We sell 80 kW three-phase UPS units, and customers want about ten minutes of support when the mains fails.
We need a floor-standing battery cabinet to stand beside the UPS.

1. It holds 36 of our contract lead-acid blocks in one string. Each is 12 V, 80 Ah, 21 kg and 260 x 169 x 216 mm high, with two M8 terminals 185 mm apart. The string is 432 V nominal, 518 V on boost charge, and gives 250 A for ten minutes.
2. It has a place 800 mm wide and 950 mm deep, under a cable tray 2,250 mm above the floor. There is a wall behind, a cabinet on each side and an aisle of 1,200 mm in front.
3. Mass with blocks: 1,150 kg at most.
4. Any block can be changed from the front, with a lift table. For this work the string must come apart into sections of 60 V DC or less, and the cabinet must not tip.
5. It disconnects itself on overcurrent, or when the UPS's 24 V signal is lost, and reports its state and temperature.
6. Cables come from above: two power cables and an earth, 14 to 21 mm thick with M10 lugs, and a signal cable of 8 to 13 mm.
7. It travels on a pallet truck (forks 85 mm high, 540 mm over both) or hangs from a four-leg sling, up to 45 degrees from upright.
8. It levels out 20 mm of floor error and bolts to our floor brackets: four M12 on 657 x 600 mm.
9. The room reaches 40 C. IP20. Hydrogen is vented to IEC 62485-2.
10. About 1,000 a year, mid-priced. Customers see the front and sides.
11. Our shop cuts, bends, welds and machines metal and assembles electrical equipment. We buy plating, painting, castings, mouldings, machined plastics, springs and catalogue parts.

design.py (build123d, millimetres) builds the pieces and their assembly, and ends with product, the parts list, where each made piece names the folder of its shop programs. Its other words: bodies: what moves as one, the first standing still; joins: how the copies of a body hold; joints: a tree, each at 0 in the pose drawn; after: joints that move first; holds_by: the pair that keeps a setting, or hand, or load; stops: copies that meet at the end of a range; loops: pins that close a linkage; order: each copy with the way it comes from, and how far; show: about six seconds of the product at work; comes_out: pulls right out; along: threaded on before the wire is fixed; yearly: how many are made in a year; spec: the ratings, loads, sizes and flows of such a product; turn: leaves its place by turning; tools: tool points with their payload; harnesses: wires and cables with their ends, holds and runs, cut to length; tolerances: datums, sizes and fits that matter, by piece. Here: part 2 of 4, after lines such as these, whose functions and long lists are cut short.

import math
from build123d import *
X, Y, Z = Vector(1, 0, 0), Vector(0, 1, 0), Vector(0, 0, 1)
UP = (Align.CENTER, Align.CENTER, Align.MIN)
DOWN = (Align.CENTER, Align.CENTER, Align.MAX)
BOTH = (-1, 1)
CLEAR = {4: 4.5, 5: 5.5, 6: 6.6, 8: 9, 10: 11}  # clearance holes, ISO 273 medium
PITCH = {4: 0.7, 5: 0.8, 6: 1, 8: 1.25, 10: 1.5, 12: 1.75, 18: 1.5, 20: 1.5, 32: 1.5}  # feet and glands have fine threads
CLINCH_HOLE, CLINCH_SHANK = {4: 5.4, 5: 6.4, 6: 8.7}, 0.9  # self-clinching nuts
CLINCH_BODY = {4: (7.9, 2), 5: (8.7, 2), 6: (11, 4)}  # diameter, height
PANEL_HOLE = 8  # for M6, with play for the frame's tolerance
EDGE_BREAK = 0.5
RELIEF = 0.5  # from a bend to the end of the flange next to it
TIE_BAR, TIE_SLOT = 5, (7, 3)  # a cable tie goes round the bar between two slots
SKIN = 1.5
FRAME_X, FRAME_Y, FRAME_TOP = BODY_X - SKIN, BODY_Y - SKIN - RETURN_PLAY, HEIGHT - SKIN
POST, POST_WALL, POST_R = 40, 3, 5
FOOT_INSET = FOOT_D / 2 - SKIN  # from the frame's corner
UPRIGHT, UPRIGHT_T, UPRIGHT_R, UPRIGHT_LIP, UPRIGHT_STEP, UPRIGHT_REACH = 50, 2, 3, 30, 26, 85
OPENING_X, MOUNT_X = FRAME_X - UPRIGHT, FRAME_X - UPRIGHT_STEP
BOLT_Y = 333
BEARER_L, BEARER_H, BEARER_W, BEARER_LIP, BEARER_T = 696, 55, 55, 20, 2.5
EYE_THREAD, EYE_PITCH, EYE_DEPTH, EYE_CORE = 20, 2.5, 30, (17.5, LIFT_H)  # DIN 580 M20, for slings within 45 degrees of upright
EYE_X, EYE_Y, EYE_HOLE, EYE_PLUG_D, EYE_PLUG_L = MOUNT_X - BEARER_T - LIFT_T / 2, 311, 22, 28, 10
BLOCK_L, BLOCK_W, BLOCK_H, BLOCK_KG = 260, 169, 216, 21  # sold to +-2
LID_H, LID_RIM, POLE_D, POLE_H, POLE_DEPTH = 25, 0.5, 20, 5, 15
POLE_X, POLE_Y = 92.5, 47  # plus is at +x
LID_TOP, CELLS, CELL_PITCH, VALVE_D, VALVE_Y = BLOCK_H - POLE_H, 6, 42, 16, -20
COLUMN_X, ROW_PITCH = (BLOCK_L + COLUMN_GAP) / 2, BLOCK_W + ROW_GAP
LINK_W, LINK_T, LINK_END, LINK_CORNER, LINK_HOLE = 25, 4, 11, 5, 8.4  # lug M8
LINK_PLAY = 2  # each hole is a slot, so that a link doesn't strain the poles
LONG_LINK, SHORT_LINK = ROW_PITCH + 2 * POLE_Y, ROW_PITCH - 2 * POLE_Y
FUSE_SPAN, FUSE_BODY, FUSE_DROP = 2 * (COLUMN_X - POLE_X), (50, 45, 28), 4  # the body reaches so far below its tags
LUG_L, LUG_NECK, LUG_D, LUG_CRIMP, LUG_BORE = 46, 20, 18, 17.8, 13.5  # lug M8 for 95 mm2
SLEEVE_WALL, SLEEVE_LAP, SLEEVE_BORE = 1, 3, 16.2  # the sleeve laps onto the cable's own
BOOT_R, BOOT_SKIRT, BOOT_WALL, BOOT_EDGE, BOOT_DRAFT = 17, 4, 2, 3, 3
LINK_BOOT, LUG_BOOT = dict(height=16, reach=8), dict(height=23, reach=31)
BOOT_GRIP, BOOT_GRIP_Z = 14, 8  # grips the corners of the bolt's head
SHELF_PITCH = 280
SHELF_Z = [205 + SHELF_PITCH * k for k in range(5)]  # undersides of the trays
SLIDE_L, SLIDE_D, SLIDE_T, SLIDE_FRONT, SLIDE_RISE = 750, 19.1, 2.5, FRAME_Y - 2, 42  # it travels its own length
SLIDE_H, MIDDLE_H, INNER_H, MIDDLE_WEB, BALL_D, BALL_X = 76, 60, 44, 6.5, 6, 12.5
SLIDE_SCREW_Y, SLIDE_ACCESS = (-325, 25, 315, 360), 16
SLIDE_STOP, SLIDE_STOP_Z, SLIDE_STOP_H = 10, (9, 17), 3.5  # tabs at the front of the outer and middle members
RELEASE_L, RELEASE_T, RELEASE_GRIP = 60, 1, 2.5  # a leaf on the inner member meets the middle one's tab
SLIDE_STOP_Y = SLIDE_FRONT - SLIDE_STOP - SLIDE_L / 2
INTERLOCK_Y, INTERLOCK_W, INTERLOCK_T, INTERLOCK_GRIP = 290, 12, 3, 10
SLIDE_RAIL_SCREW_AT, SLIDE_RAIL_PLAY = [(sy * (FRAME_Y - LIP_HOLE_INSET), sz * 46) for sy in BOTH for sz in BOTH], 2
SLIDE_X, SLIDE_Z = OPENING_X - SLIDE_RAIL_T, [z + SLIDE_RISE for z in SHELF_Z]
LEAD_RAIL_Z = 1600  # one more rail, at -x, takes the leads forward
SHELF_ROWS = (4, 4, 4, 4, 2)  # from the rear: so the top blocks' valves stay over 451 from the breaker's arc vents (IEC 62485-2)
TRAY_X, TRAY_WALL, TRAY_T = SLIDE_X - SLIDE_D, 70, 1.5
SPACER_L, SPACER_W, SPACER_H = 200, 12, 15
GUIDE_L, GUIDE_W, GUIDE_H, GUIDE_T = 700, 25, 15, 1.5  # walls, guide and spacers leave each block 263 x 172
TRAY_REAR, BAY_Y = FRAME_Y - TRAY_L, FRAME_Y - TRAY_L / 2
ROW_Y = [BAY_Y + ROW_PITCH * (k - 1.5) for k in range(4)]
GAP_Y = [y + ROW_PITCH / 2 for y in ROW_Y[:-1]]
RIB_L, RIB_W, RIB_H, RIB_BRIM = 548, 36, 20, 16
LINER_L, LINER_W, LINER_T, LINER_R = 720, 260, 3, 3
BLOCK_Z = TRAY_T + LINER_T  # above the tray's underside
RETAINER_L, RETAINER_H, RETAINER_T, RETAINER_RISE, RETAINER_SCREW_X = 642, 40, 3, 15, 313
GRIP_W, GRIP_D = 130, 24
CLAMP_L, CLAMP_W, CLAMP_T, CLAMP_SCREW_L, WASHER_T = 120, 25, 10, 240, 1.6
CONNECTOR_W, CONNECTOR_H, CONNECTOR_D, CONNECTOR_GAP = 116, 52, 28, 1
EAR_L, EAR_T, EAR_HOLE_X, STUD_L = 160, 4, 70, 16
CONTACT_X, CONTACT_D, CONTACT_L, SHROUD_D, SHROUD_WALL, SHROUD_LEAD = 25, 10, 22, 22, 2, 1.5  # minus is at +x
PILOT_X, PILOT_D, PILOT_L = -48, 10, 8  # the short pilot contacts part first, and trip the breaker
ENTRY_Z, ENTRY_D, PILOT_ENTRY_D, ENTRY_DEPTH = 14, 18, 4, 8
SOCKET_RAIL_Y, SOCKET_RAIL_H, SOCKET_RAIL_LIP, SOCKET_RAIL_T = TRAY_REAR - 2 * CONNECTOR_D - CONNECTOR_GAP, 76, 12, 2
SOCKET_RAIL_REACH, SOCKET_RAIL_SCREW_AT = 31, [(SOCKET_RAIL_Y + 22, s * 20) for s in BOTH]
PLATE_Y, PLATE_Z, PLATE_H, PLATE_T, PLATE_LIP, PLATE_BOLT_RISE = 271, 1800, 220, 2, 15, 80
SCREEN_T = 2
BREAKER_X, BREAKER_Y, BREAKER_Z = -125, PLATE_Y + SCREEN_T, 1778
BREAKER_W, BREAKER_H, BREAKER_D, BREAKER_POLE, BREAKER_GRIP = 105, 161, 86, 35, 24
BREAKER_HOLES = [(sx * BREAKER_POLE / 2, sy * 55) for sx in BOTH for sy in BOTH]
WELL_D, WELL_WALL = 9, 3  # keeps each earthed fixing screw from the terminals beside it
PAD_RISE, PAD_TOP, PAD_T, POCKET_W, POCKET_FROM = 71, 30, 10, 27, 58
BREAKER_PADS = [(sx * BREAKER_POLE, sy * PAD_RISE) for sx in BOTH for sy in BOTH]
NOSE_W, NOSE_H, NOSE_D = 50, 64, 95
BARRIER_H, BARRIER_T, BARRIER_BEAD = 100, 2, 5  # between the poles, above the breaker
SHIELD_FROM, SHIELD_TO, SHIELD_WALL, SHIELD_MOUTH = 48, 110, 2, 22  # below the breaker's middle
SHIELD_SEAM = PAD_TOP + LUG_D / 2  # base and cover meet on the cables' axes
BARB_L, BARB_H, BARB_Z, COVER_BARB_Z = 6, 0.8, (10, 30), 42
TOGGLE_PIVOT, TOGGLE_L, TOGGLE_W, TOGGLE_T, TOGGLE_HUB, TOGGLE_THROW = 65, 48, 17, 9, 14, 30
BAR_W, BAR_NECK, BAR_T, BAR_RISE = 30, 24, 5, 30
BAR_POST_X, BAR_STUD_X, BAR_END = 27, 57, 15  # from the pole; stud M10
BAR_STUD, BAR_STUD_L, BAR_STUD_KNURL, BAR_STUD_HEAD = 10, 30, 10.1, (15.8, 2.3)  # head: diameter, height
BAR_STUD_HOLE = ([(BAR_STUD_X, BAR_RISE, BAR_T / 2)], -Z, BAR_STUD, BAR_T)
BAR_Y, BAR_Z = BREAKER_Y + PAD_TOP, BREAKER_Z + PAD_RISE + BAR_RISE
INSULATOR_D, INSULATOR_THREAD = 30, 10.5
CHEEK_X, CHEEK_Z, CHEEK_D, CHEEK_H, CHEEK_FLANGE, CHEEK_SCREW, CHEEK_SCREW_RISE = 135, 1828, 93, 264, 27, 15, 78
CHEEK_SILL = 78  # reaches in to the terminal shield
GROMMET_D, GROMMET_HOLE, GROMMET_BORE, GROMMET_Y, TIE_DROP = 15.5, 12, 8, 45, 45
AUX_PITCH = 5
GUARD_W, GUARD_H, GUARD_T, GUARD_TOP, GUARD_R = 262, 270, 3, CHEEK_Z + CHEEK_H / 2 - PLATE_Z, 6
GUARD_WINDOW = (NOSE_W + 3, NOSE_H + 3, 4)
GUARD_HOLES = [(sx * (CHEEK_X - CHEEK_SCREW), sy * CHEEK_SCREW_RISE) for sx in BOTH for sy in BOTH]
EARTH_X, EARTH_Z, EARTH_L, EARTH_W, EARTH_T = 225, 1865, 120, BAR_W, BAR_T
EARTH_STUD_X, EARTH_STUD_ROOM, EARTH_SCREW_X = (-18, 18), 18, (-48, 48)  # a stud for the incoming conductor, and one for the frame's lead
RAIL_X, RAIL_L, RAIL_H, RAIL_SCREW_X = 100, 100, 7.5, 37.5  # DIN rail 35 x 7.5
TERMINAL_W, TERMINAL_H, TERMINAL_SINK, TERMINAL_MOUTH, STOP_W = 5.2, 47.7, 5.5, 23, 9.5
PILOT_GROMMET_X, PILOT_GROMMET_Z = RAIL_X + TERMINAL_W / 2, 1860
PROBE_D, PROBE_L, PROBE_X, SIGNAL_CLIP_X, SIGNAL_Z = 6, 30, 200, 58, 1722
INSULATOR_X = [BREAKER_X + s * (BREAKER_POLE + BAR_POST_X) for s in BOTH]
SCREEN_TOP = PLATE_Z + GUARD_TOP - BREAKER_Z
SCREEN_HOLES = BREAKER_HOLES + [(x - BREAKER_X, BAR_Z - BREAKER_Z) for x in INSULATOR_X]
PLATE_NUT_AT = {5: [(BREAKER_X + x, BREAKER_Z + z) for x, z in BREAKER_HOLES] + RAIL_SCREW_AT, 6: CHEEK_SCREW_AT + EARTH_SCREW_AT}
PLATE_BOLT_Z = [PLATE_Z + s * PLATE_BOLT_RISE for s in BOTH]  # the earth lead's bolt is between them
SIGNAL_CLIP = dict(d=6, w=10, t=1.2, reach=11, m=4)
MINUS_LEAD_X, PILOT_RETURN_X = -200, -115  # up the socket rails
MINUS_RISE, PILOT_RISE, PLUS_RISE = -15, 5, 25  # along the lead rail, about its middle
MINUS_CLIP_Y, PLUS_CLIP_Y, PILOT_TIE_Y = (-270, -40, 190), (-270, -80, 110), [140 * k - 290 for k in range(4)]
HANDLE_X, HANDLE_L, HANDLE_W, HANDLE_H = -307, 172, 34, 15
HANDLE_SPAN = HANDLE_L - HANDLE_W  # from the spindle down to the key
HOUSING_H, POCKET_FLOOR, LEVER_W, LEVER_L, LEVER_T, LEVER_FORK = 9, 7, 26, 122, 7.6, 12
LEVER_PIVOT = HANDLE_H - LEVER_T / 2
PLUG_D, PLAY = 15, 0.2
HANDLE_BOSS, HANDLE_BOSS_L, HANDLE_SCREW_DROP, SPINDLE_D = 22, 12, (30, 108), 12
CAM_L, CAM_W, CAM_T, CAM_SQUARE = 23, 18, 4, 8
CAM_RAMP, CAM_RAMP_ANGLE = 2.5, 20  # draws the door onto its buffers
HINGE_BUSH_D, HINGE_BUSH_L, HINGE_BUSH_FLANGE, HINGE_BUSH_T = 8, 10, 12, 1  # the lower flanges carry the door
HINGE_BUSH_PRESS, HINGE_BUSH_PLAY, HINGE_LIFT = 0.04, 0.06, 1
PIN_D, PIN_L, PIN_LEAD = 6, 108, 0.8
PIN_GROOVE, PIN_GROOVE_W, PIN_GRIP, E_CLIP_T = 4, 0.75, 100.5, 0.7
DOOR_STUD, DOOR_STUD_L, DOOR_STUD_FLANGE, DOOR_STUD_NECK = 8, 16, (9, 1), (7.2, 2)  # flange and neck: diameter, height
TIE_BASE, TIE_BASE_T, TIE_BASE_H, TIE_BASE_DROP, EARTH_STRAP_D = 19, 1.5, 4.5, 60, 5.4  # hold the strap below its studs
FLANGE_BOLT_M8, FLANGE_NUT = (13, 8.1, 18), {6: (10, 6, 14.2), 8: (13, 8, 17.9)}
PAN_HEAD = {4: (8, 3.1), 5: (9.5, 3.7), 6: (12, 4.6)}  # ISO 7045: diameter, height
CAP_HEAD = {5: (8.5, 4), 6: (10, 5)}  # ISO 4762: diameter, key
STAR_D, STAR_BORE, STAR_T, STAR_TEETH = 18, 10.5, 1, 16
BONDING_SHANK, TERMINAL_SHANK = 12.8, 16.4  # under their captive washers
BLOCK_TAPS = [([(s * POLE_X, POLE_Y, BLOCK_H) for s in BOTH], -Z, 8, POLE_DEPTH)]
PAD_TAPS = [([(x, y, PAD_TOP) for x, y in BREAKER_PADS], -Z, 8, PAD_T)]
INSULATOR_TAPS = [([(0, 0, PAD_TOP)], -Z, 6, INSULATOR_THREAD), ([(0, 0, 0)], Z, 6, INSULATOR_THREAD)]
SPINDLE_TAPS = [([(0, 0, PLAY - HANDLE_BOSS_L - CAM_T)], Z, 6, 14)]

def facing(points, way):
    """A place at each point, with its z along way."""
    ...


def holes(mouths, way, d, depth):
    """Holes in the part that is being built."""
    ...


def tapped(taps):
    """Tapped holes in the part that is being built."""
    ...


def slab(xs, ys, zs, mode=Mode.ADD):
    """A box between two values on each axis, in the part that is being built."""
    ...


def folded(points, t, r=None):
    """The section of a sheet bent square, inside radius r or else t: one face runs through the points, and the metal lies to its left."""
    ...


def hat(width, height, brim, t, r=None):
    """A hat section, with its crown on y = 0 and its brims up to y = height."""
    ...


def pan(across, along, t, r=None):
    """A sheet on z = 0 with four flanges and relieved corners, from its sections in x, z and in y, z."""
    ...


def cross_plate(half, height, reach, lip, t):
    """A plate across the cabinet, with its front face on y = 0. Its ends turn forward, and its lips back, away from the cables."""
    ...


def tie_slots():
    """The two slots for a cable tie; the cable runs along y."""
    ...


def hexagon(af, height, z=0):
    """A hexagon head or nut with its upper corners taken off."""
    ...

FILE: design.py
def make_handle_spindle():
    with BuildPart() as spindle:
        with Locations((0, 0, LEVER_PIVOT)):
            Cylinder(LEVER_W / 2, LEVER_T)
        fillet(spindle.edges().group_by(Axis.Z)[-1], 2)
        for s in BOTH:  # room for the lever's fork
            slab((s * LEVER_FORK / 2, s * LEVER_W), (-LEVER_W, LEVER_T / 2 + PLAY), (0, HANDLE_H), Mode.SUBTRACT)
        slab((-LEVER_W, LEVER_W), (-LEVER_W, -SPINDLE_D / 2), (0, HANDLE_H), Mode.SUBTRACT)
        with Locations((0, 0, LEVER_PIVOT)):
            Cylinder(1.5, LEVER_W, rotation=(0, 90, 0))  # the lever's pin
        with Locations((0, 0, -HANDLE_BOSS_L)):
            Cylinder(SPINDLE_D / 2, HANDLE_BOSS_L + HANDLE_H - LEVER_T, align=UP)
            Box(CAM_SQUARE, CAM_SQUARE, CAM_T - PLAY, align=DOWN)
        tapped(SPINDLE_TAPS)
    return spindle.part


def cam_blank():
    with BuildPart() as cam:
        with BuildSketch():
            with Locations((-CAM_W / 2, 0)):
                RectangleRounded(CAM_L + CAM_W / 2, CAM_W, 5, align=(Align.MIN, Align.CENTER))
            Rectangle(CAM_SQUARE + PLAY, CAM_SQUARE + PLAY, mode=Mode.SUBTRACT)
        extrude(amount=-CAM_T)
    return cam.part


def make_latch_cam():
    with BuildPart() as cam:
        add(cam_blank())
        split(bisect_by=Plane((0, CAM_W / 2, -CAM_RAMP), z_dir=Z.rotate(Axis.X, -CAM_RAMP_ANGLE)), keep=Keep.BOTTOM)
    return cam.part


def make_handle_lever():
    with BuildPart() as lever:
        with Locations((0, 0, LEVER_PIVOT)):
            Box(LEVER_W, LEVER_L, LEVER_T, align=(Align.CENTER, Align.MAX, Align.CENTER))
            fillet(lever.edges().filter_by(Axis.Z).group_by(Axis.Y)[0], 6)
            fillet(lever.edges().group_by(Axis.Z)[-1].sort_by(Axis.Y)[:-1], 2)
            Cylinder(LEVER_T / 2, LEVER_W, rotation=(0, 90, 0))
            Box(LEVER_FORK + PLAY, SPINDLE_D + 4, LEVER_T, mode=Mode.SUBTRACT)
            Cylinder(1.55, LEVER_W, rotation=(0, 90, 0), mode=Mode.SUBTRACT)
    return lever.part


def make_key_plug():
    with BuildPart() as plug:
        with Locations((0, -HANDLE_SPAN, HANDLE_H)):
            Cylinder(PLUG_D / 2, 2 - PLAY, align=DOWN)
            Cylinder(SPINDLE_D / 2, HANDLE_H + HANDLE_BOSS_L, align=DOWN)
            Box(2, 8, 16, align=DOWN, mode=Mode.SUBTRACT)  # keyway
        with Locations((0, -HANDLE_SPAN, -HANDLE_BOSS_L)):
            Cylinder(PLUG_D / 2, 1, align=DOWN)
    return plug.part


# ---------------------------------------------------------------- slides and connectors


def slide_member(height, web, lip):
    """A channel of a slide, in the part that is being built. The slide's back is x = 0, and y is the cabinet's."""
    points = [(lip, height / 2), (web, height / 2), (web, -height / 2), (lip, -height / 2)]
    extrude(Plane.XZ.offset(-SLIDE_FRONT) * folded(points if lip > web else points[::-1], SLIDE_T), SLIDE_L, dir=-Y)


def ball_rows(outer, inner, mode=Mode.ADD):
    """The rows of balls between two members, drawn as bars, or their tracks."""
    with Locations(*facing([(BALL_X, SLIDE_FRONT, s * (outer + inner - 2 * SLIDE_T) / 4) for s in BOTH], -Y)):
        Cylinder(BALL_D / 2 + (0.05 if mode == Mode.SUBTRACT else 0), SLIDE_L, align=UP, mode=mode)


def make_slide_outer_member():
    """Its detents and the interlock's cams are inside. Two clips guide the interlock's rods."""
    rod, reach = INTERLOCK_W / 2, SLIDE_H / 2 + INTERLOCK_GRIP
    with BuildPart() as member:
        slide_member(SLIDE_H, 0, SLIDE_D - 2)
        ball_rows(SLIDE_H, MIDDLE_H, Mode.SUBTRACT)
        holes([(0, y, 0) for y in SLIDE_SCREW_Y], X, CLEAR[6], SLIDE_T)
        slab((SLIDE_T, SLIDE_T + SLIDE_STOP_H), (SLIDE_FRONT - SLIDE_STOP, SLIDE_FRONT), SLIDE_STOP_Z)
        for s in BOTH:
            slab((0, BALL_X), (INTERLOCK_Y - rod - 3, INTERLOCK_Y + rod + 3), (s * SLIDE_H / 2, s * reach))
            slab((MIDDLE_WEB, BALL_X), (INTERLOCK_Y - rod, INTERLOCK_Y + rod), (s * SLIDE_H / 2, s * reach), Mode.SUBTRACT)
    return member.part


def make_slide_middle_member():
    with BuildPart() as member:
        slide_member(MIDDLE_H, MIDDLE_WEB, SLIDE_D - 2)
        ball_rows(SLIDE_H, MIDDLE_H)
        ball_rows(MIDDLE_H, INNER_H)
        holes([(MIDDLE_WEB, y, 0) for y in SLIDE_SCREW_Y], X, SLIDE_ACCESS, SLIDE_T)
        slab((MIDDLE_WEB - SLIDE_STOP_H, MIDDLE_WEB), (SLIDE_STOP_Y - SLIDE_STOP, SLIDE_STOP_Y), SLIDE_STOP_Z)
        slab((MIDDLE_WEB, MIDDLE_WEB + SLIDE_T + SLIDE_STOP_H), (SLIDE_FRONT - SLIDE_STOP, SLIDE_FRONT), SLIDE_STOP_Z)
    return member.part


def make_slide_inner_member():
    """With its leaf pressed flat it comes out of the slide, to be screwed to the tray. Pushed back in, the leaf rides over the tab."""
    root, tip = SLIDE_D - SLIDE_T, MIDDLE_WEB + SLIDE_T + SLIDE_STOP_H - RELEASE_GRIP
    with BuildPart() as member:
        slide_member(INNER_H, SLIDE_D, MIDDLE_WEB + SLIDE_T + 1)
        ball_rows(MIDDLE_H, INNER_H, Mode.SUBTRACT)
        holes([(SLIDE_D, y, 0) for y in GAP_Y], -X, CLEAR[6], SLIDE_T)
        with BuildSketch(Plane.XY.offset(SLIDE_STOP_Z[0])):
            Polygon((root, SLIDE_STOP_Y - RELEASE_L), (root + RELEASE_T, SLIDE_STOP_Y - RELEASE_L), (tip + RELEASE_T, SLIDE_STOP_Y), (tip, SLIDE_STOP_Y), align=None)
        extrude(amount=SLIDE_STOP_Z[1] - SLIDE_STOP_Z[0])
    return member.part


def make_interlock_rod():
    """A slide that runs out lifts the rods above it, and so locks all the others shut."""
    with BuildPart() as rod:
        slab((MIDDLE_WEB, MIDDLE_WEB + INTERLOCK_T), (INTERLOCK_Y - INTERLOCK_W / 2, INTERLOCK_Y + INTERLOCK_W / 2), (SLIDE_H / 2, SHELF_PITCH - SLIDE_H / 2))
    return rod.part


def connector_shell():
    """What plug and socket share. The back lies on z = 0, and y is up."""
    with BuildPart() as shell:
        Box(CONNECTOR_W, CONNECTOR_H, CONNECTOR_D, align=UP)
        fillet(shell.edges().filter_by(Axis.Z), 4)
        with BuildSketch():
            RectangleRounded(EAR_L, CONNECTOR_H, 4)
            with GridLocations(2 * EAR_HOLE_X, 0, 2, 1):
                Circle(CLEAR[6] / 2, mode=Mode.SUBTRACT)
        extrude(amount=EAR_T)
    return shell.part


def make_tray_plug():
    """Both cables come from above. Each pin has an insulated tip and a shroud; the pilot's pins are bridged inside."""
    shell, poles = connector_shell(), [(s * CONTACT_X, 0, CONNECTOR_D) for s in BOTH]
    with BuildPart() as plug:
        add(shell)
        with Locations(*poles):
            Cylinder(SHROUD_D / 2, CONTACT_L, align=UP)
        chamfer(plug.edges().group_by(Axis.Z)[-1], SHROUD_LEAD)
        holes(poles, Z, SHROUD_D - 2 * SHROUD_WALL, CONTACT_L)
        with Locations(*poles):
            Cylinder(CONTACT_D / 2, CONTACT_L - 2, align=UP)
        with Locations((PILOT_X, 0, CONNECTOR_D)):
            Cylinder(PILOT_D / 2, PILOT_L, align=UP)
        holes([(s * CONTACT_X, CONNECTOR_H / 2, ENTRY_Z) for s in BOTH], -Y, ENTRY_D, ENTRY_DEPTH)
    return plug.part


def make_tray_socket():
    """Minus leaves downward and plus upward, each with a pilot wire beside it. The contact block floats 2 each way in its flange."""
    shell = connector_shell()
    with BuildPart() as socket:
        add(shell)
        with BuildSketch(Plane.XY.offset(CONNECTOR_D)):
            with GridLocations(2 * CONTACT_X, 0, 2, 1):
                Circle(SHROUD_D / 2 + PLAY)
                Circle(SHROUD_D / 2 - SHROUD_WALL - PLAY, mode=Mode.SUBTRACT)
                Circle(CONTACT_D / 2)
        extrude(amount=-CONTACT_L, mode=Mode.SUBTRACT)
        chamfer(socket.edges().filter_by(GeomType.CIRCLE).group_by(Axis.Z)[-1].group_by(Edge.radius)[-1], SHROUD_LEAD)
        holes([(-PILOT_X, 0, CONNECTOR_D)], -Z, PILOT_D + 2 * PLAY, PILOT_L)
        for s in BOTH:
            holes([(s * CONTACT_X, s * CONNECTOR_H / 2, ENTRY_Z)], -s * Y, ENTRY_D, ENTRY_DEPTH)
            holes([(-PILOT_X, s * CONNECTOR_H / 2, ENTRY_Z)], -s * Y, PILOT_ENTRY_D, ENTRY_DEPTH)
    return socket.part


# ---------------------------------------------------------------- trays and battery


def make_tray():
    across = [(-TRAY_X, TRAY_WALL), (-TRAY_X, 0), (TRAY_X, 0), (TRAY_X, TRAY_WALL)]
    along = [(TRAY_REAR, TRAY_WALL), (TRAY_REAR, 0), (FRAME_Y, 0), (FRAME_Y, TRAY_WALL)]
    with BuildPart() as tray:
        add(pan(across, along, TRAY_T))
        holes([(-TRAY_X, y, SLIDE_RISE) for y in GAP_Y], X, CLINCH_HOLE[6], 2 * TRAY_X)
        holes([(s * COLUMN_X, y, 0) for s in BOTH for y in GAP_Y], Z, CLINCH_HOLE[6], TRAY_T)
        holes([(s * EAR_HOLE_X, TRAY_REAR, SLIDE_RISE) for s in BOTH], Y, 6, TRAY_T)
    return tray.part


def make_shelf_rib():
    with BuildPart() as rib:
        extrude(Plane.YZ * hat(RIB_W, RIB_H, RIB_BRIM, TRAY_T), RIB_L / 2, both=True)
    return rib.part


def make_block_guide():
    """A length of stock channel between the two columns."""
    with BuildPart() as guide:
        with BuildSketch(Plane.YZ):
            Rectangle(GUIDE_W, GUIDE_H, align=(Align.CENTER, Align.MIN))
            with Locations((0, GUIDE_T)):
                Rectangle(GUIDE_W - 2 * GUIDE_T, GUIDE_H, align=(Align.CENTER, Align.MIN), mode=Mode.SUBTRACT)
        extrude(amount=GUIDE_L / 2, both=True)
    return guide.part


def make_retainer():
    """Lies along the tray's front, and bows out as its handle. Its ends stop on the uprights, and are screwed to them."""
    with BuildPart() as retainer:
        extrude(folded([(-RETAINER_L / 2, 0), (-GRIP_W / 2, 0), (-GRIP_W / 2, GRIP_D - RETAINER_T), (GRIP_W / 2, GRIP_D - RETAINER_T), (GRIP_W / 2, 0), (RETAINER_L / 2, 0)],
                       RETAINER_T), RETAINER_H / 2, both=True)
        ends = retainer.edges().filter_by(Axis.Y).group_by(Axis.X)
        fillet(ends[0] + ends[-1], 5)
        holes([(s * RETAINER_SCREW_X, 0, 0) for s in BOTH], Y, PANEL_HOLE, RETAINER_T)
    return retainer.part


def make_shelf_liner():
    with BuildPart() as liner:
        with BuildSketch():
            RectangleRounded(LINER_W, LINER_L, LINER_R)
            with GridLocations(0, ROW_PITCH, 1, len(GAP_Y)):
                Circle(PANEL_HOLE / 2, mode=Mode.SUBTRACT)
        extrude(amount=LINER_T)
    return liner.part


def make_block_spacer():
    with BuildPart() as spacer:
        Box(SPACER_L, SPACER_W, SPACER_H, align=UP)
        Hole(CLEAR[6] / 2)
    return spacer.part


def make_clamp_bar():
    with BuildPart() as bar:
        Box(CLAMP_L, CLAMP_W, CLAMP_T, align=UP)
        Hole(CLEAR[6] / 2)
    return bar.part


def make_battery_block():
    with BuildPart() as block:
        with BuildSketch():
            RectangleRounded(BLOCK_L - 2 * LID_RIM, BLOCK_W - 2 * LID_RIM, 6)
        extrude(amount=LID_TOP - LID_H)
        with BuildSketch(Plane.XY.offset(LID_TOP)):
            RectangleRounded(BLOCK_L, BLOCK_W, 6 + LID_RIM)
        extrude(amount=-LID_H)
        chamfer(block.edges().group_by(Axis.Z)[-1], 1)
        with Locations((0, VALVE_Y, LID_TOP)), GridLocations(CELL_PITCH, 0, CELLS, 1):  # a valve cap over each cell
            Cylinder(VALVE_D / 2, 2, align=UP)
        with Locations(*[(s * BLOCK_L / 2, 0, LID_TOP - LID_H) for s in BOTH]):  # finger grips
            Box(16, 80, 15, align=UP, mode=Mode.SUBTRACT)
        with Locations(*[(s * POLE_X, POLE_Y, LID_TOP) for s in BOTH]):
            Cylinder(POLE_D / 2, POLE_H, align=UP)
        tapped(BLOCK_TAPS)
    return block.part


def link(span):
    with BuildPart() as bar:
        with BuildSketch() as outline:
            Rectangle(span + 2 * LINK_END, LINK_W)
            chamfer(outline.vertices(), LINK_CORNER)
            with GridLocations(span, 0, 2, 1):
                SlotCenterToCenter(LINK_PLAY, LINK_HOLE, mode=Mode.SUBTRACT)
        extrude(amount=LINK_T)
    return bar.part


def make_long_link():
    return link(LONG_LINK)


def make_short_link():
    return link(SHORT_LINK)


def make_tray_fuse():
    """Bolts across the front poles of the two columns, in the middle of its tray's string."""
    tags = link(FUSE_SPAN)
    with BuildPart() as fuse:
        with Locations((0, 0, -FUSE_DROP)):
            Box(*FUSE_BODY, align=UP)
        fillet(fuse.edges().filter_by(Axis.X), 4)
        add(tags)
    return fuse.part


def boot_body(height, reach, wall=0):
    """The outside of a boot or, with a wall, the room in it. The origin is the pole's face; a hood runs along +x, with its round end centred at reach."""
    with BuildPart() as body:
        with BuildSketch(Plane.XY.offset(-BOOT_SKIRT)):
            with Locations((reach / 2, 0)):
                SlotCenterToCenter(reach, 2 * (BOOT_R - wall))
        extrude(amount=BOOT_SKIRT + height - wall, taper=BOOT_DRAFT)
        fillet(body.edges().group_by(Axis.Z)[-1], BOOT_EDGE - wall)
    return body.part


def boot(height, reach, mouth_w, mouth_h):
    """A cap over a terminal, with a mouth for the conductor and a collar that grips the bolt's head."""
    outside, room = boot_body(height, reach), boot_body(height, reach, BOOT_WALL)
    tall = height - BOOT_WALL - BOOT_GRIP_Z
    bore, collar, lean = BOOT_GRIP / 2, BOOT_GRIP / 2 + 0.6 * BOOT_WALL, tall * math.tan(math.radians(1))
    with BuildPart() as cap:
        add(outside)
        add(room, mode=Mode.SUBTRACT)
        with BuildSketch(Plane.YZ.offset(reach)):
            with Locations((0, -BOOT_SKIRT)):
                Trapezoid(mouth_w, BOOT_SKIRT + mouth_h, 90 - BOOT_DRAFT, align=(Align.CENTER, Align.MIN))
        extrude(amount=BOOT_R, mode=Mode.SUBTRACT)
        with Locations((0, 0, BOOT_GRIP_Z)):
            Cone(collar, collar + lean, tall, align=UP)
            Cone(bore, bore - lean, tall, align=UP, mode=Mode.SUBTRACT)
    return cap.part


def make_link_boot():
    return boot(**LINK_BOOT, mouth_w=LINK_W + 1.5, mouth_h=LINK_T + 0.3)


def make_lug_boot():
    return boot(**LUG_BOOT, mouth_w=LUG_D + 2 * SLEEVE_WALL + 2, mouth_h=LUG_D + SLEEVE_WALL + 0.3)


def make_cable_lug():
    with BuildPart() as lug:
        with BuildSketch():
            Circle(LINK_W / 2)
            Polygon((0, -LINK_W / 2), (LUG_NECK / 2, -LINK_W / 2), (LUG_NECK + 2, -LUG_D / 3),
                    (LUG_NECK + 2, LUG_D / 3), (LUG_NECK / 2, LINK_W / 2), (0, LINK_W / 2), align=None)
            Circle(LINK_HOLE / 2, mode=Mode.SUBTRACT)
        extrude(amount=LINK_T)
        with Locations(*facing([(LUG_NECK, 0, LUG_D / 2)], X)):
            Cylinder(LUG_CRIMP / 2, LUG_L - LUG_NECK, align=UP)
        holes([(LUG_L, 0, LUG_D / 2)], -X, LUG_BORE, 1)  # as crimped: the conductor fills the rest
    return lug.part


def make_lug_sleeve():
    start, end, outer = LUG_NECK + 2, LUG_L + SLEEVE_LAP, LUG_D / 2 + SLEEVE_WALL
    barrel, cable = LUG_CRIMP / 2, SLEEVE_BORE / 2
    with BuildPart() as sleeve:
        with BuildSketch(Plane.XY.offset(LUG_D / 2)):
            Polygon((start, barrel), (LUG_L, barrel), (end, cable), (end, cable + SLEEVE_WALL), (LUG_L, outer), (start, outer), align=None)
        revolve(axis=Axis((0, 0, LUG_D / 2), X))
    return sleeve.part


# ---------------------------------------------------------------- breaker plate


def make_breaker_plate():
    """The origin is the middle of the front face."""
    sheet = cross_plate(MOUNT_X, PLATE_H, BEARER_L / 2 - PLATE_Y, PLATE_LIP, PLATE_T)
    with BuildPart() as plate:
        add(sheet)
        holes([(-MOUNT_X, BOLT_Y - PLATE_Y, k * PLATE_BOLT_RISE) for k in (-1, 0, 1)], X, CLEAR[8], 2 * MOUNT_X)
        holes([(x, 0, BAR_Z - PLATE_Z) for x in INSULATOR_X], -Y, PANEL_HOLE, PLATE_T)
        holes([(EARTH_X + x, 0, EARTH_Z - PLATE_Z) for x in EARTH_STUD_X], -Y, EARTH_STUD_ROOM, PLATE_T)
        holes([(PILOT_GROMMET_X, 0, PILOT_GROMMET_Z - PLATE_Z)], -Y, GROMMET_HOLE, PLATE_T)
        holes([(x, 0, SIGNAL_Z + SIGNAL_CLIP["reach"] - PLATE_Z) for x in (SIGNAL_CLIP_X, PROBE_X)], -Y, CLINCH_HOLE[4], PLATE_T)
        for m, points in PLATE_NUT_AT.items():
            holes([(x, 0, z - PLATE_Z) for x, z in points], -Y, CLINCH_HOLE[m], PLATE_T)
    return plate.part


def make_breaker_case():
    """Two poles, with the mechanism between them. The back lies on z = 0, and y is up."""
    with BuildPart() as case:
        Box(BREAKER_W, BREAKER_H, BREAKER_D, align=UP)
        Box(NOSE_W, NOSE_H, NOSE_D, align=UP)
        fillet(case.edges().filter_by(Axis.Z), 3)
        for x, y in BREAKER_PADS:
            slab((x - POCKET_W / 2, x + POCKET_W / 2), (math.copysign(POCKET_FROM, y), 2 * y), (PAD_TOP - PAD_T, BREAKER_D), Mode.SUBTRACT)
        with Locations(*BREAKER_HOLES):
            Cylinder(WELL_D / 2 + WELL_WALL, BREAKER_D, align=UP)
        holes([(x, y, PAD_TOP - PAD_T) for x, y in BREAKER_PADS], -Z, CLEAR[8], 8)
        holes([(x, y, 0) for x, y in BREAKER_HOLES], Z, CLEAR[5], BREAKER_D)
        holes([(x, y, BREAKER_GRIP) for x, y in BREAKER_HOLES], Z, WELL_D, BREAKER_D)
        # terminals of the auxiliary contact and the release
        with Locations(*[(-BREAKER_W / 2, CHEEK_Z - BREAKER_Z, GROMMET_Y - SCREEN_T + AUX_PITCH * (k - 1.5)) for k in range(4)]):
            Box(16, 4, 3.4, mode=Mode.SUBTRACT)
        with Locations(*[(x, POCKET_FROM, BREAKER_D - 8 * k) for x, y in BREAKER_PADS if y > 0 for k in (1, 2, 3, 4)]):  # the arc chutes vent upward
            Box(POCKET_W - 9, 6, 3, mode=Mode.SUBTRACT)
        for s in BOTH:  # notches for the terminal shield and its cover
            for low, high in (BARB_Z, (COVER_BARB_Z, COVER_BARB_Z + BARB_L)):
                slab((s * (BREAKER_W / 2 - BARB_H), s * BREAKER_W), (-SHIELD_FROM - BARB_L, PLAY - SHIELD_FROM), (low - PLAY, high + PLAY), Mode.SUBTRACT)
        add(make_pole_barrier(), mode=Mode.SUBTRACT)
        with Locations((0, 0, TOGGLE_PIVOT)):  # the toggle's seat and its slot
            Cylinder((TOGGLE_HUB + PLAY) / 2, 2 * TOGGLE_W + PLAY, rotation=(0, 90, 0), mode=Mode.SUBTRACT)
            for k in (-1, 0, 1):
                Box(TOGGLE_W + 1, TOGGLE_T, TOGGLE_L, rotation=(k * TOGGLE_THROW / 2, 0, 0), align=UP, mode=Mode.SUBTRACT)
    return case.part


def make_breaker_pads():
    with BuildPart() as pads:
        for x, y in BREAKER_PADS:
            slab((x - LINK_W / 2, x + LINK_W / 2), (math.copysign(POCKET_FROM, y), math.copysign(BREAKER_H / 2, y)), (PAD_TOP - PAD_T, PAD_TOP))
        holes([(x, y, 0) for x, y in BREAKER_HOLES], Z, WELL_D + 2 * WELL_WALL, PAD_TOP)
        tapped(PAD_TAPS)
    return pads.part


def make_breaker_toggle():
    """Drawn up, switched on."""
    with BuildPart() as toggle:
        with Locations((0, 0, TOGGLE_PIVOT)):
            Box(TOGGLE_W, TOGGLE_T, TOGGLE_L, rotation=(-TOGGLE_THROW / 2, 0, 0), align=UP)
            fillet(toggle.edges().filter_by(Axis.X).sort_by(Axis.Z)[-2:], 3)
            Cylinder(TOGGLE_HUB / 2, 2 * TOGGLE_W, rotation=(0, 90, 0))
    return toggle.part


def make_pole_barrier():
    """Its bead is pushed into a groove in the top of the breaker, whose coordinates it shares."""
    with BuildPart() as barrier:
        with BuildSketch():
            with Locations((0, BREAKER_H / 2 - BARRIER_BEAD)):
                Circle(BARRIER_BEAD / 2)
                Rectangle(BARRIER_T, BARRIER_BEAD + BARRIER_H, align=(Align.CENTER, Align.MIN))
        extrude(amount=BREAKER_D)
    return barrier.part


def shield_half(keep):
    """Shuts in the breaker's lower terminals, which stay live when it is off."""
    side, front, foot = BREAKER_W / 2 + PLAY, BREAKER_D + PLAY, -BREAKER_H / 2
    with BuildPart() as shield:
        slab((-side - SHIELD_WALL, side + SHIELD_WALL), (-SHIELD_TO, -SHIELD_FROM), (0, front + SHIELD_WALL))
        fillet(shield.edges().filter_by(Axis.Y).group_by(Axis.Z)[-1], SHIELD_WALL)
        slab((-side, side), (foot, 0), (0, front), Mode.SUBTRACT)
        for s in BOTH:  # a cell for each pole
            slab((s * SHIELD_WALL / 2, s * side), (SHIELD_WALL - SHIELD_TO, foot), (SHIELD_WALL, front), Mode.SUBTRACT)
        holes([(s * BREAKER_POLE, -SHIELD_TO, SHIELD_SEAM) for s in BOTH], Y, SHIELD_MOUTH, SHIELD_WALL)
        split(bisect_by=Plane.XY.offset(SHIELD_SEAM), keep=keep)
    return shield.part


def make_terminal_shield():
    """Snaps onto the breaker from below, before the leads are laid in its open mouths."""
    half, side = shield_half(Keep.BOTTOM), BREAKER_W / 2 + PLAY
    with BuildPart() as shield:
        add(half)
        with BuildSketch(Plane.XY.offset(BARB_Z[0])):
            Polygon((side, -SHIELD_FROM), (side - BARB_H, -SHIELD_FROM - BARB_L), (side, -SHIELD_FROM - BARB_L), align=None)
            mirror(about=Plane.YZ)
        extrude(amount=BARB_Z[1] - BARB_Z[0])
    return shield.part


def make_shield_cover():
    """Snaps on from the front, over the bolted lugs."""
    half, side = shield_half(Keep.TOP), BREAKER_W / 2 + PLAY
    with BuildPart() as cover:
        add(half)
        with BuildSketch(Plane.XZ.offset(SHIELD_FROM)):
            Polygon((side, COVER_BARB_Z), (side, COVER_BARB_Z + BARB_L), (side - BARB_H, COVER_BARB_Z + BARB_L), align=None)
            mirror(about=Plane.YZ)
        extrude(amount=BARB_L)
    return cover.part


def make_output_bar():
    """The origin is the hole for the breaker's terminal, halfway through the bar. Turned over, it serves the other pole."""
    neck, end, low, high = BAR_NECK / 2, BAR_STUD_X + BAR_END, BAR_RISE - BAR_W / 2, BAR_RISE + BAR_W / 2
    with BuildPart() as bar:
        with BuildSketch() as outline:
            Polygon((-neck, -neck), (neck, -neck), (neck, low), (end, low), (end, high), (-neck, high), align=None)
            fillet(outline.vertices(), 3)
            Circle(CLEAR[8] / 2, mode=Mode.SUBTRACT)
            with Locations((BAR_POST_X, BAR_RISE)):
                Circle(CLEAR[6] / 2, mode=Mode.SUBTRACT)
        extrude(amount=BAR_T / 2, both=True)
        holes(*BAR_STUD_HOLE)
    return bar.part


def make_busbar_insulator():
    with BuildPart() as post:
        Cylinder(0.4 * INSULATOR_D, PAD_TOP, align=UP)
        with BuildSketch(Plane.XY.offset(0.3 * PAD_TOP)):
            RegularPolygon(INSULATOR_D / 2, 8)
        extrude(amount=0.4 * PAD_TOP)
        tapped(INSULATOR_TAPS)
    return post.part


def make_earth_bar():
    with BuildPart() as bar:
        Box(EARTH_L, EARTH_T, EARTH_W, align=(Align.CENTER, Align.MIN, Align.CENTER))
        holes([(x, 0, 0) for x in EARTH_SCREW_X], Y, CLEAR[6], EARTH_T)
        holes([(x, 0, 0) for x in EARTH_STUD_X], Y, BAR_STUD, EARTH_T)
    return bar.part


def guard_cheek():
    """Reaches up to the roof. Its sill shuts the guard from below."""
    under, bend, sill = CHEEK_D - SKIN, 2 * SKIN + RELIEF, -CHEEK_H / 2 - SKIN - RELIEF
    rows = [PLATE_Z + s * CHEEK_SCREW_RISE - CHEEK_Z for s in BOTH]
    with BuildPart() as cheek:
        extrude(folded([(-CHEEK_FLANGE, under), (0, under), (0, 0), (CHEEK_FLANGE, 0)], SKIN), CHEEK_H / 2, both=True)
        tips = cheek.edges().filter_by(Axis.Y).group_by(Axis.X)
        fillet(tips[0] + tips[-1], 5)
        extrude(Plane.XZ.offset(-bend) * folded([(0, 0), (0, sill), (-CHEEK_SILL, sill)], SKIN), CHEEK_D - 2 * bend, dir=Y)
        fillet(cheek.edges().filter_by(Axis.Z).group_by(Axis.X)[0], 2)
        holes([(CHEEK_SCREW, 0, z) for z in rows], Y, PANEL_HOLE, SKIN)
        holes([(-CHEEK_SCREW, under, z) for z in rows], Y, CLINCH_HOLE[6], SKIN)
    return cheek.part


def make_left_guard_cheek():
    with BuildPart() as cheek:
        mirror(guard_cheek(), about=Plane.YZ)
    return cheek.part


def make_right_guard_cheek():
    """The signal wires pass through this one."""
    slots = tie_slots()
    with BuildPart() as cheek:
        add(guard_cheek())
        with BuildSketch(Plane.YZ):
            with Locations((GROMMET_Y, 0)):
                Circle(GROMMET_HOLE / 2)
            with Locations((GROMMET_Y, -TIE_DROP)):
                add(slots)
        extrude(amount=SKIN, mode=Mode.SUBTRACT)
    return cheek.part


def make_arc_screen():
    """Lies between the earthed plate and all that is live, and shuts the guard off from the battery's gas. It has the breaker's coordinates."""
    with BuildPart() as screen:
        with BuildSketch():
            with Locations((0, -SHIELD_TO)):
                RectangleRounded(GUARD_W, SHIELD_TO + SCREEN_TOP, GUARD_R, align=(Align.CENTER, Align.MIN))
            with Locations(*SCREEN_HOLES):
                Circle(PANEL_HOLE / 2, mode=Mode.SUBTRACT)
        extrude(amount=SCREEN_T)
    return screen.part


def make_touch_guard():
    with BuildPart() as guard:
        with BuildSketch():
            with Locations((0, GUARD_TOP - GUARD_H / 2)):
                RectangleRounded(GUARD_W, GUARD_H, GUARD_R)
            with Locations((0, BREAKER_Z - PLATE_Z)):
                RectangleRounded(*GUARD_WINDOW, mode=Mode.SUBTRACT)
            with Locations(*GUARD_HOLES):
                Circle(PANEL_HOLE / 2, mode=Mode.SUBTRACT)
        extrude(amount=GUARD_T)
    return guard.part


def make_din_rail():
    """EN 60715, 35 x 7.5."""
    with BuildPart() as rail:
        extrude(Plane.YZ * hat(27, RAIL_H, 4, 1), RAIL_L / 2, both=True)
        with BuildSketch():
            with GridLocations(25, 0, RAIL_L // 25, 1):
                SlotOverall(15, 5.3)
        extrude(amount=1, mode=Mode.SUBTRACT)
    return rail.part

def din_foot(width):
    """Cuts the DIN foot into the part that is being built: a recess of 35.2, with lips 1.6 behind the rail's flanges."""
    Box(width, 32, TERMINAL_SINK, align=UP, mode=Mode.SUBTRACT)
    with Locations((0, 0, TERMINAL_SINK)):
        Box(width, 35.2, 1.2, align=DOWN, mode=Mode.SUBTRACT)


def make_rail_terminal():
    with BuildPart() as terminal:
        Box(TERMINAL_W, TERMINAL_H, 37, align=UP)
        Box(TERMINAL_W, 33.4, 47.5, align=UP)
        din_foot(TERMINAL_W)
        with Locations(*[(0, s * TERMINAL_H / 2, TERMINAL_MOUTH) for s in BOTH]):
            Box(3.4, 16, 8, mode=Mode.SUBTRACT)
        holes([(0, s * 11, 47.5) for s in BOTH], -Z, 3.6, 10)  # screwdriver wells
    return terminal.part


def make_end_stop():
    with BuildPart() as stop:
        Box(STOP_W, 45, 35, align=UP)
        chamfer(stop.edges().filter_by(Axis.X).group_by(Axis.Z)[-1], 8)
        din_foot(STOP_W)
    return stop.part


def make_temperature_probe():
    with BuildPart() as probe:
        Cylinder(PROBE_D / 2, PROBE_L)
        fillet(probe.edges().sort_by(Axis.Z)[-1], 2)
    return probe.part


# ---------------------------------------------------------------- standard parts


def shank(m, length):
    """A screw's shank below z = 0, in the part that is being built."""
    Cylinder(m / 2, length - 0.6, align=DOWN)
    with Locations((0, 0, -length)):
        Cone(m / 2 - 0.6, m / 2, 0.6, align=UP)


def pan_head(m, z=0):
    d, height = PAN_HEAD[m]
    with BuildPart() as head:
        with Locations((0, 0, z)):
            Cylinder(d / 2, height, align=UP)
        fillet(head.edges().sort_by(Axis.Z)[-1], 0.55 * height)
    return head.part


def make_panel_screw(length):
    """ISO 7380-2 M6."""
    with BuildPart() as screw:
        with BuildSketch(Plane.XZ):
            with BuildLine():
                Polyline((2.6, 3.3), (0, 3.3), (0, 0), (6.8, 0), (6.8, 1.2), (5, 1.2))
                RadiusArc((5, 1.2), (2.6, 3.3), -5.6)
            make_face()
        revolve(axis=Axis.Z)
        shank(6, length)
        with BuildSketch(Plane.XY.offset(3.3)):
            RegularPolygon(2, 6, major_radius=False)
        extrude(amount=-2.4, mode=Mode.SUBTRACT)
    return screw.part


def make_bonding_screw():
    """Pan head M6 x 16 with a captive spring washer and toothed contact washer."""
    with BuildPart() as screw:
        with BuildSketch():
            Circle(8)
            with PolarLocations(8, 12):
                Rectangle(3.2, 1.6, mode=Mode.SUBTRACT)
        extrude(amount=1.6)
        Cylinder(5.5, 3.2, align=UP)
        add(pan_head(6, 3.2))
        shank(6, BONDING_SHANK)
        with BuildSketch(screw.faces().sort_by(Axis.Z)[-1]):
            RegularPolygon(2, 6, major_radius=False)
        extrude(amount=-3, mode=Mode.SUBTRACT)
    return screw.part


def make_pan_screw(m, length):
    with BuildPart() as screw:
        add(pan_head(m))
        shank(m, length)
        with Locations((0, 0, PAN_HEAD[m][1])):  # cross recess
            Box(0.9 * m, 0.2 * m, 0.4 * m, align=DOWN, mode=Mode.SUBTRACT)
            Box(0.2 * m, 0.9 * m, 0.4 * m, align=DOWN, mode=Mode.SUBTRACT)
    return screw.part


def make_cap_screw(m, length):
    """ISO 4762."""
    d, af = CAP_HEAD[m]
    with BuildPart() as screw:
        Cylinder(d / 2, m, align=UP)
        shank(m, length)
        with BuildSketch(Plane.XY.offset(m)):
            RegularPolygon(af / 2, 6, major_radius=False)
        extrude(amount=-m / 2, mode=Mode.SUBTRACT)
    return screw.part


def make_eye_plug():
    with BuildPart() as plug:
        Cylinder(EYE_PLUG_D / 2, 2, align=UP)
        fillet(plug.edges().sort_by(Axis.Z)[-1], 1)
        shank(EYE_THREAD, EYE_PLUG_L)
        slab((-5, 5), (-1, 1), (0, 2), Mode.SUBTRACT)
    return plug.part


def make_terminal_bolt():
    """Hexagon bolt M8 x 20 with a captive plain washer and conical spring washer."""
    with BuildPart() as bolt:
        Cylinder(9, 1.6, align=UP)
        Cylinder(8, 3.6, align=UP)
        add(hexagon(13, 5.3, 3.6))
        shank(8, TERMINAL_SHANK)
    return bolt.part


def flanged_hexagon(af, height, flange):
    with BuildPart() as head:
        add(hexagon(af, height))
        Cylinder(flange / 2, 1.2, align=UP)
        with Locations((0, 0, 1.2)):
            Cone(flange / 2, 0.48 * af, 0.25 * (flange - af), align=UP)
    return head.part


def make_frame_bolt(length):
    with BuildPart() as bolt:
        add(flanged_hexagon(*FLANGE_BOLT_M8))
        shank(8, length)
    return bolt.part


def make_flange_nut(m):
    with BuildPart() as nut:
        add(flanged_hexagon(*FLANGE_NUT[m]))
        Hole(m / 2)
    return nut.part


def make_output_stud():
    """Clinched into an output bar or the earth bar, so that one insulated socket tightens the installer's lug."""
    d, height = BAR_STUD_HEAD
    with BuildPart() as stud:
        Cylinder(d / 2, height, align=UP)
        fillet(stud.edges().sort_by(Axis.Z)[-1], 1)
        Cylinder(BAR_STUD_KNURL / 2, BAR_T - 1, align=DOWN)
        shank(BAR_STUD, BAR_STUD_L)
    return stud.part


def make_nut(m, af, height):
    with BuildPart() as nut:
        add(hexagon(af, height))
        Hole(m / 2)
    return nut.part


def make_clinch_nut(m):
    d, height = CLINCH_BODY[m]
    with BuildPart() as nut:
        Cylinder(d / 2, height, align=UP)
        Cylinder(CLINCH_HOLE[m] / 2, CLINCH_SHANK, align=DOWN)
        Hole(m / 2)
    return nut.part


def make_clinch_stud():
    """M6, with its head pressed flush."""
    with BuildPart() as stud:
        Cylinder(3, STUD_L, align=UP)
        chamfer(stud.edges().sort_by(Axis.Z)[-1], 0.6)
    return stud.part


def make_washer(d, bore, t):
    """A conical one is drawn pressed flat."""
    with BuildPart() as washer:
        Cylinder(d / 2, t, align=UP)
        Hole(bore / 2)
    return washer.part


def make_star_washer():
    """Drawn pressed flat. It lies round the weld stud's flange, and seats the ring terminal on bare steel."""
    with BuildPart() as washer:
        with BuildSketch():
            Circle(STAR_D / 2)
            Circle(STAR_BORE / 2, mode=Mode.SUBTRACT)
            with PolarLocations(STAR_D / 2, STAR_TEETH):
                Rectangle(4, 0.8, mode=Mode.SUBTRACT)
        extrude(amount=STAR_T)
    return washer.part


def make_frame_rivet():
    """Structural blind rivet 6.4, as set."""
    grip = UPRIGHT_T + POST_WALL
    with BuildPart() as rivet:
        with BuildSketch(Plane.XZ):
            with BuildLine():
                Polyline((0, 3), (0, -grip - 5.5), (3, -grip - 5.5), (4.6, -grip - 2), (4.6, -grip), (3.2, -grip), (3.2, 0), (6.5, 0), (6.5, 0.6))
                TangentArc((0, 3), (6.5, 0.6), tangent=(1, 0))
            make_face()
        revolve(axis=Axis.Z)
    return rivet.part


def make_earth_stud():
    """ISO 13918 PT M8 x 16."""
    with BuildPart() as stud:
        for d, height in (DOOR_STUD_FLANGE, DOOR_STUD_NECK):
            Cylinder(d / 2, height, align=UP)
        with Locations((0, 0, DOOR_STUD_L)):
            Cylinder(DOOR_STUD / 2, DOOR_STUD_L - DOOR_STUD_NECK[1], align=DOWN)
        chamfer(stud.edges().sort_by(Axis.Z)[-1], 0.6 * PITCH[DOOR_STUD])
    return stud.part


def make_hinge_bush():
    """The flange's underside is z = 0. The bore is drawn as it closes in the seat."""
    with BuildPart() as bush:
        Cylinder(HINGE_BUSH_FLANGE / 2, HINGE_BUSH_T, align=UP)
        Cylinder((HINGE_BUSH_D + HINGE_BUSH_PRESS) / 2, HINGE_BUSH_L - HINGE_BUSH_T, align=DOWN)
        chamfer(bush.edges().sort_by(Axis.Z)[0], EDGE_BREAK)
        Hole((PIN_D + HINGE_BUSH_PLAY) / 2)
    return bush.part


def make_e_clip():
    with BuildPart() as clip:
        with BuildSketch():
            Circle(4.5)
            Circle(PIN_GROOVE / 2, mode=Mode.SUBTRACT)
            Rectangle(5, 3.3, align=(Align.MIN, Align.CENTER), mode=Mode.SUBTRACT)
        extrude(amount=E_CLIP_T)
    return clip.part


def make_buffer(d, height):
    with BuildPart() as buffer:
        Cone(0.42 * d, d / 2, height, align=DOWN)
    return buffer.part


def make_grommet(sheet):
    """The sheet's outer face is z = 0."""
    with BuildPart() as grommet:
        with Locations((0, 0, 1), (0, 0, -sheet - 1)):
            Cylinder(GROMMET_D / 2, 2)
        fillet(grommet.edges().filter_by(GeomType.CIRCLE), 0.8)
        Cylinder(GROMMET_HOLE / 2, sheet, align=DOWN)
        Hole(GROMMET_BORE / 2)
    return grommet.part


def make_gland(m, af, height, entry, bore):
    """Body, seal and dome nut as one. A disc shuts it until the installer brings his cable."""
    with BuildPart() as gland:
        Cylinder(m / 2, height, align=UP)
        fillet(gland.edges().sort_by(Axis.Z)[-1], 0.15 * m)
        add(hexagon(af, 0.2 * height))
        add(hexagon(af, 0.4 * height, 0.35 * height))
        shank(m, entry)
        holes([(0, 0, -entry)], Z, bore, entry + height - 3)
        holes([(0, 0, height)], -Z, bore, 2)
    return gland.part


def make_tie_base():
    """The cable runs along x, and its tie passes under the bridge."""
    with BuildPart() as base:
        with BuildSketch():
            RectangleRounded(TIE_BASE, TIE_BASE, 2)
        extrude(amount=TIE_BASE_T)
        with BuildSketch(Plane.XZ):
            with Locations((0, TIE_BASE_T)):
                Trapezoid(10, TIE_BASE_H - TIE_BASE_T, 60, align=(Align.CENTER, Align.MIN))
                Rectangle(4, 1.8, align=(Align.CENTER, Align.MIN), mode=Mode.SUBTRACT)
        extrude(amount=TIE_BAR / 2, both=True)
    return base.part


def make_p_clip(d, w, t, reach, m):
    """Drawn screwed shut. The cable runs along y, and the screw is at +x."""
    with BuildPart() as clip:
        with BuildSketch(Plane.XZ):
            Rectangle(reach + w / 2, 2 * t, align=Align.MIN)
            with Locations((0, d / 2 + t)):
                Circle(d / 2 + t)
                Circle(d / 2, mode=Mode.SUBTRACT)
        extrude(amount=w / 2, both=True)
        fillet(clip.edges().filter_by(Axis.Z).group_by(Axis.X)[-1], 0.4 * w)
        holes([(reach, 0, 0)], Z, CLEAR[m], 2 * t)
    return clip.part


# ---------------------------------------------------------------- places


def at(x, y, z, turn=0):
    return Location((x, y, z), (0, 0, turn))


def frontal(x, y, z, x_dir=-X):
    """A place whose z points to the door."""
    return Plane((x, y, z), x_dir=x_dir, z_dir=Y).location


def rearward(x, y, z):
    """A place whose z points to the rear panel."""
    return Plane((x, y, z), x_dir=X, z_dir=-Y).location


def twice(place):
    """A place, and the one half a turn round the cabinet."""
    return [place, Rot(0, 0, 180) * place]


def both_sides(place):
    """A place at -x, and the one at +x that is turned over."""
    return [place, Pos(-2 * place.position.X, 0, 0) * place * Rot(0, 180, 0)]


def inward(x, points):
    """Places on both sides of the cabinet, whose z points to its middle."""
    return [place for s in BOTH for place in facing([(s * x, y, z) for y, z in points], -s * X)]


def corners(inset, z):
    """The frame's four corners, each with x and y pointing inward."""
    return [at(sx * (FRAME_X - inset), sy * (FRAME_Y - inset), z, turn) for sx, sy, turn in ((-1, -1, 0), (1, -1, 90), (1, 1, 180), (-1, 1, 270))]


def pole(block, sign):
    return (block * Pos(sign * POLE_X, POLE_Y, BLOCK_H)).position


def pointing(point, way):
    return Plane(point, x_dir=way, z_dir=Z).location


def clip_screws(places, clip):
    return [place * Pos(clip["reach"], 0, 2 * clip["t"]) for place in places]


def behind(places, depth):
    """Places as deep behind the given ones, that look the other way."""
    return [place * Location((0, 0, -depth), (180, 0, 0)) for place in places]


# The string runs from minus to plus: on each tray forward along +x, through the fuse and back along -x, then up to the next socket.
STRING = [[at(s * COLUMN_X, ROW_Y[row], z + BLOCK_Z, 180 * (row % 2)) for s in (1, -1) for row in range(rows)[::s]] for z, rows in zip(SHELF_Z, SHELF_ROWS)]
BAYS = [(s * COLUMN_X, z, rows) for z, rows in zip(SHELF_Z, SHELF_ROWS) for s in BOTH]
CLAMPS = [(x, y, z) for x, z, rows in BAYS for y in GAP_Y[:rows:2]]
LINKS = [(pole(a, 1), pole(b, -1)) for shelf in STRING for a, b in zip(shelf, shelf[1:])]
MINUS_LUGS = [pointing(pole(shelf[0], -1), -Y) for shelf in STRING]
PLUS_LUGS = [pointing(pole(shelf[-1], 1), -Y) for shelf in STRING]
BREAKER_LUGS = [frontal(BREAKER_X + s * BREAKER_POLE, BAR_Y, BREAKER_Z - PAD_RISE, -Z) for s in BOTH]
LUGS = MINUS_LUGS + PLUS_LUGS + BREAKER_LUGS
FEET = [(sx * (FRAME_X - FOOT_INSET), sy * (FRAME_Y - FOOT_INSET)) for sx, sy in ((-1, -1), (1, -1), (1, 1), (-1, 1))]
SLIDES = [place for z in SLIDE_Z for place in both_sides(at(-SLIDE_X, 0, z))]
SLIDE_RAILS = SLIDES + [at(-SLIDE_X, 0, LEAD_RAIL_Z)]
SLIDE_RAIL_SCREWS = [rail * place for rail in SLIDE_RAILS for place in facing([(0, y, z) for y, z in SLIDE_RAIL_SCREW_AT], X)]
SLIDE_SCREWS = inward(SLIDE_X - SLIDE_T, [(y, z) for z in SLIDE_Z for y in SLIDE_SCREW_Y])
TRAY_WALL_NUTS = inward(TRAY_X - TRAY_T, [(y, z) for z in SLIDE_Z for y in GAP_Y])
SOCKET_RAIL_SCREWS = inward(SLIDE_X - SOCKET_RAIL_T, [(y, level + z) for level in SLIDE_Z for y, z in SOCKET_RAIL_SCREW_AT])
SOCKET_SCREWS = [frontal(s * EAR_HOLE_X, SOCKET_RAIL_Y + EAR_T, z) for z in SLIDE_Z for s in BOTH]
PLUG_STUDS = [rearward(s * EAR_HOLE_X, TRAY_REAR + TRAY_T, z) for z in SLIDE_Z for s in BOTH]
MINUS_CLIPS = [frontal(MINUS_LEAD_X, SOCKET_RAIL_Y, z, X) for z in SLIDE_Z] + [Plane((-SLIDE_X, y, LEAD_RAIL_Z + MINUS_RISE), -Z, X).location for y in MINUS_CLIP_Y]
PLUS_CLIPS = [Plane((-SLIDE_X, y, LEAD_RAIL_Z + PLUS_RISE), Z, X).location for y in PLUS_CLIP_Y]
LEAD_CLIPS = MINUS_CLIPS + PLUS_CLIPS
SIGNAL_CLIPS = [frontal(x, PLATE_Y, SIGNAL_Z, Z) for x in (SIGNAL_CLIP_X, PROBE_X)]
PLATE_BOLTS = inward(MOUNT_X - PLATE_T, [(BOLT_Y, z) for z in PLATE_BOLT_Z])
EARTH_BOLT = facing([(MOUNT_X + UPRIGHT_T, BOLT_Y, PLATE_Z)], X)  # a nut makes it a stud through upright and plate, and a second one holds the lead
RETAINER_SCREWS = [frontal(s * RETAINER_SCREW_X, FRAME_Y + RETAINER_T, z + RETAINER_RISE) for z in SHELF_Z for s in BOTH]
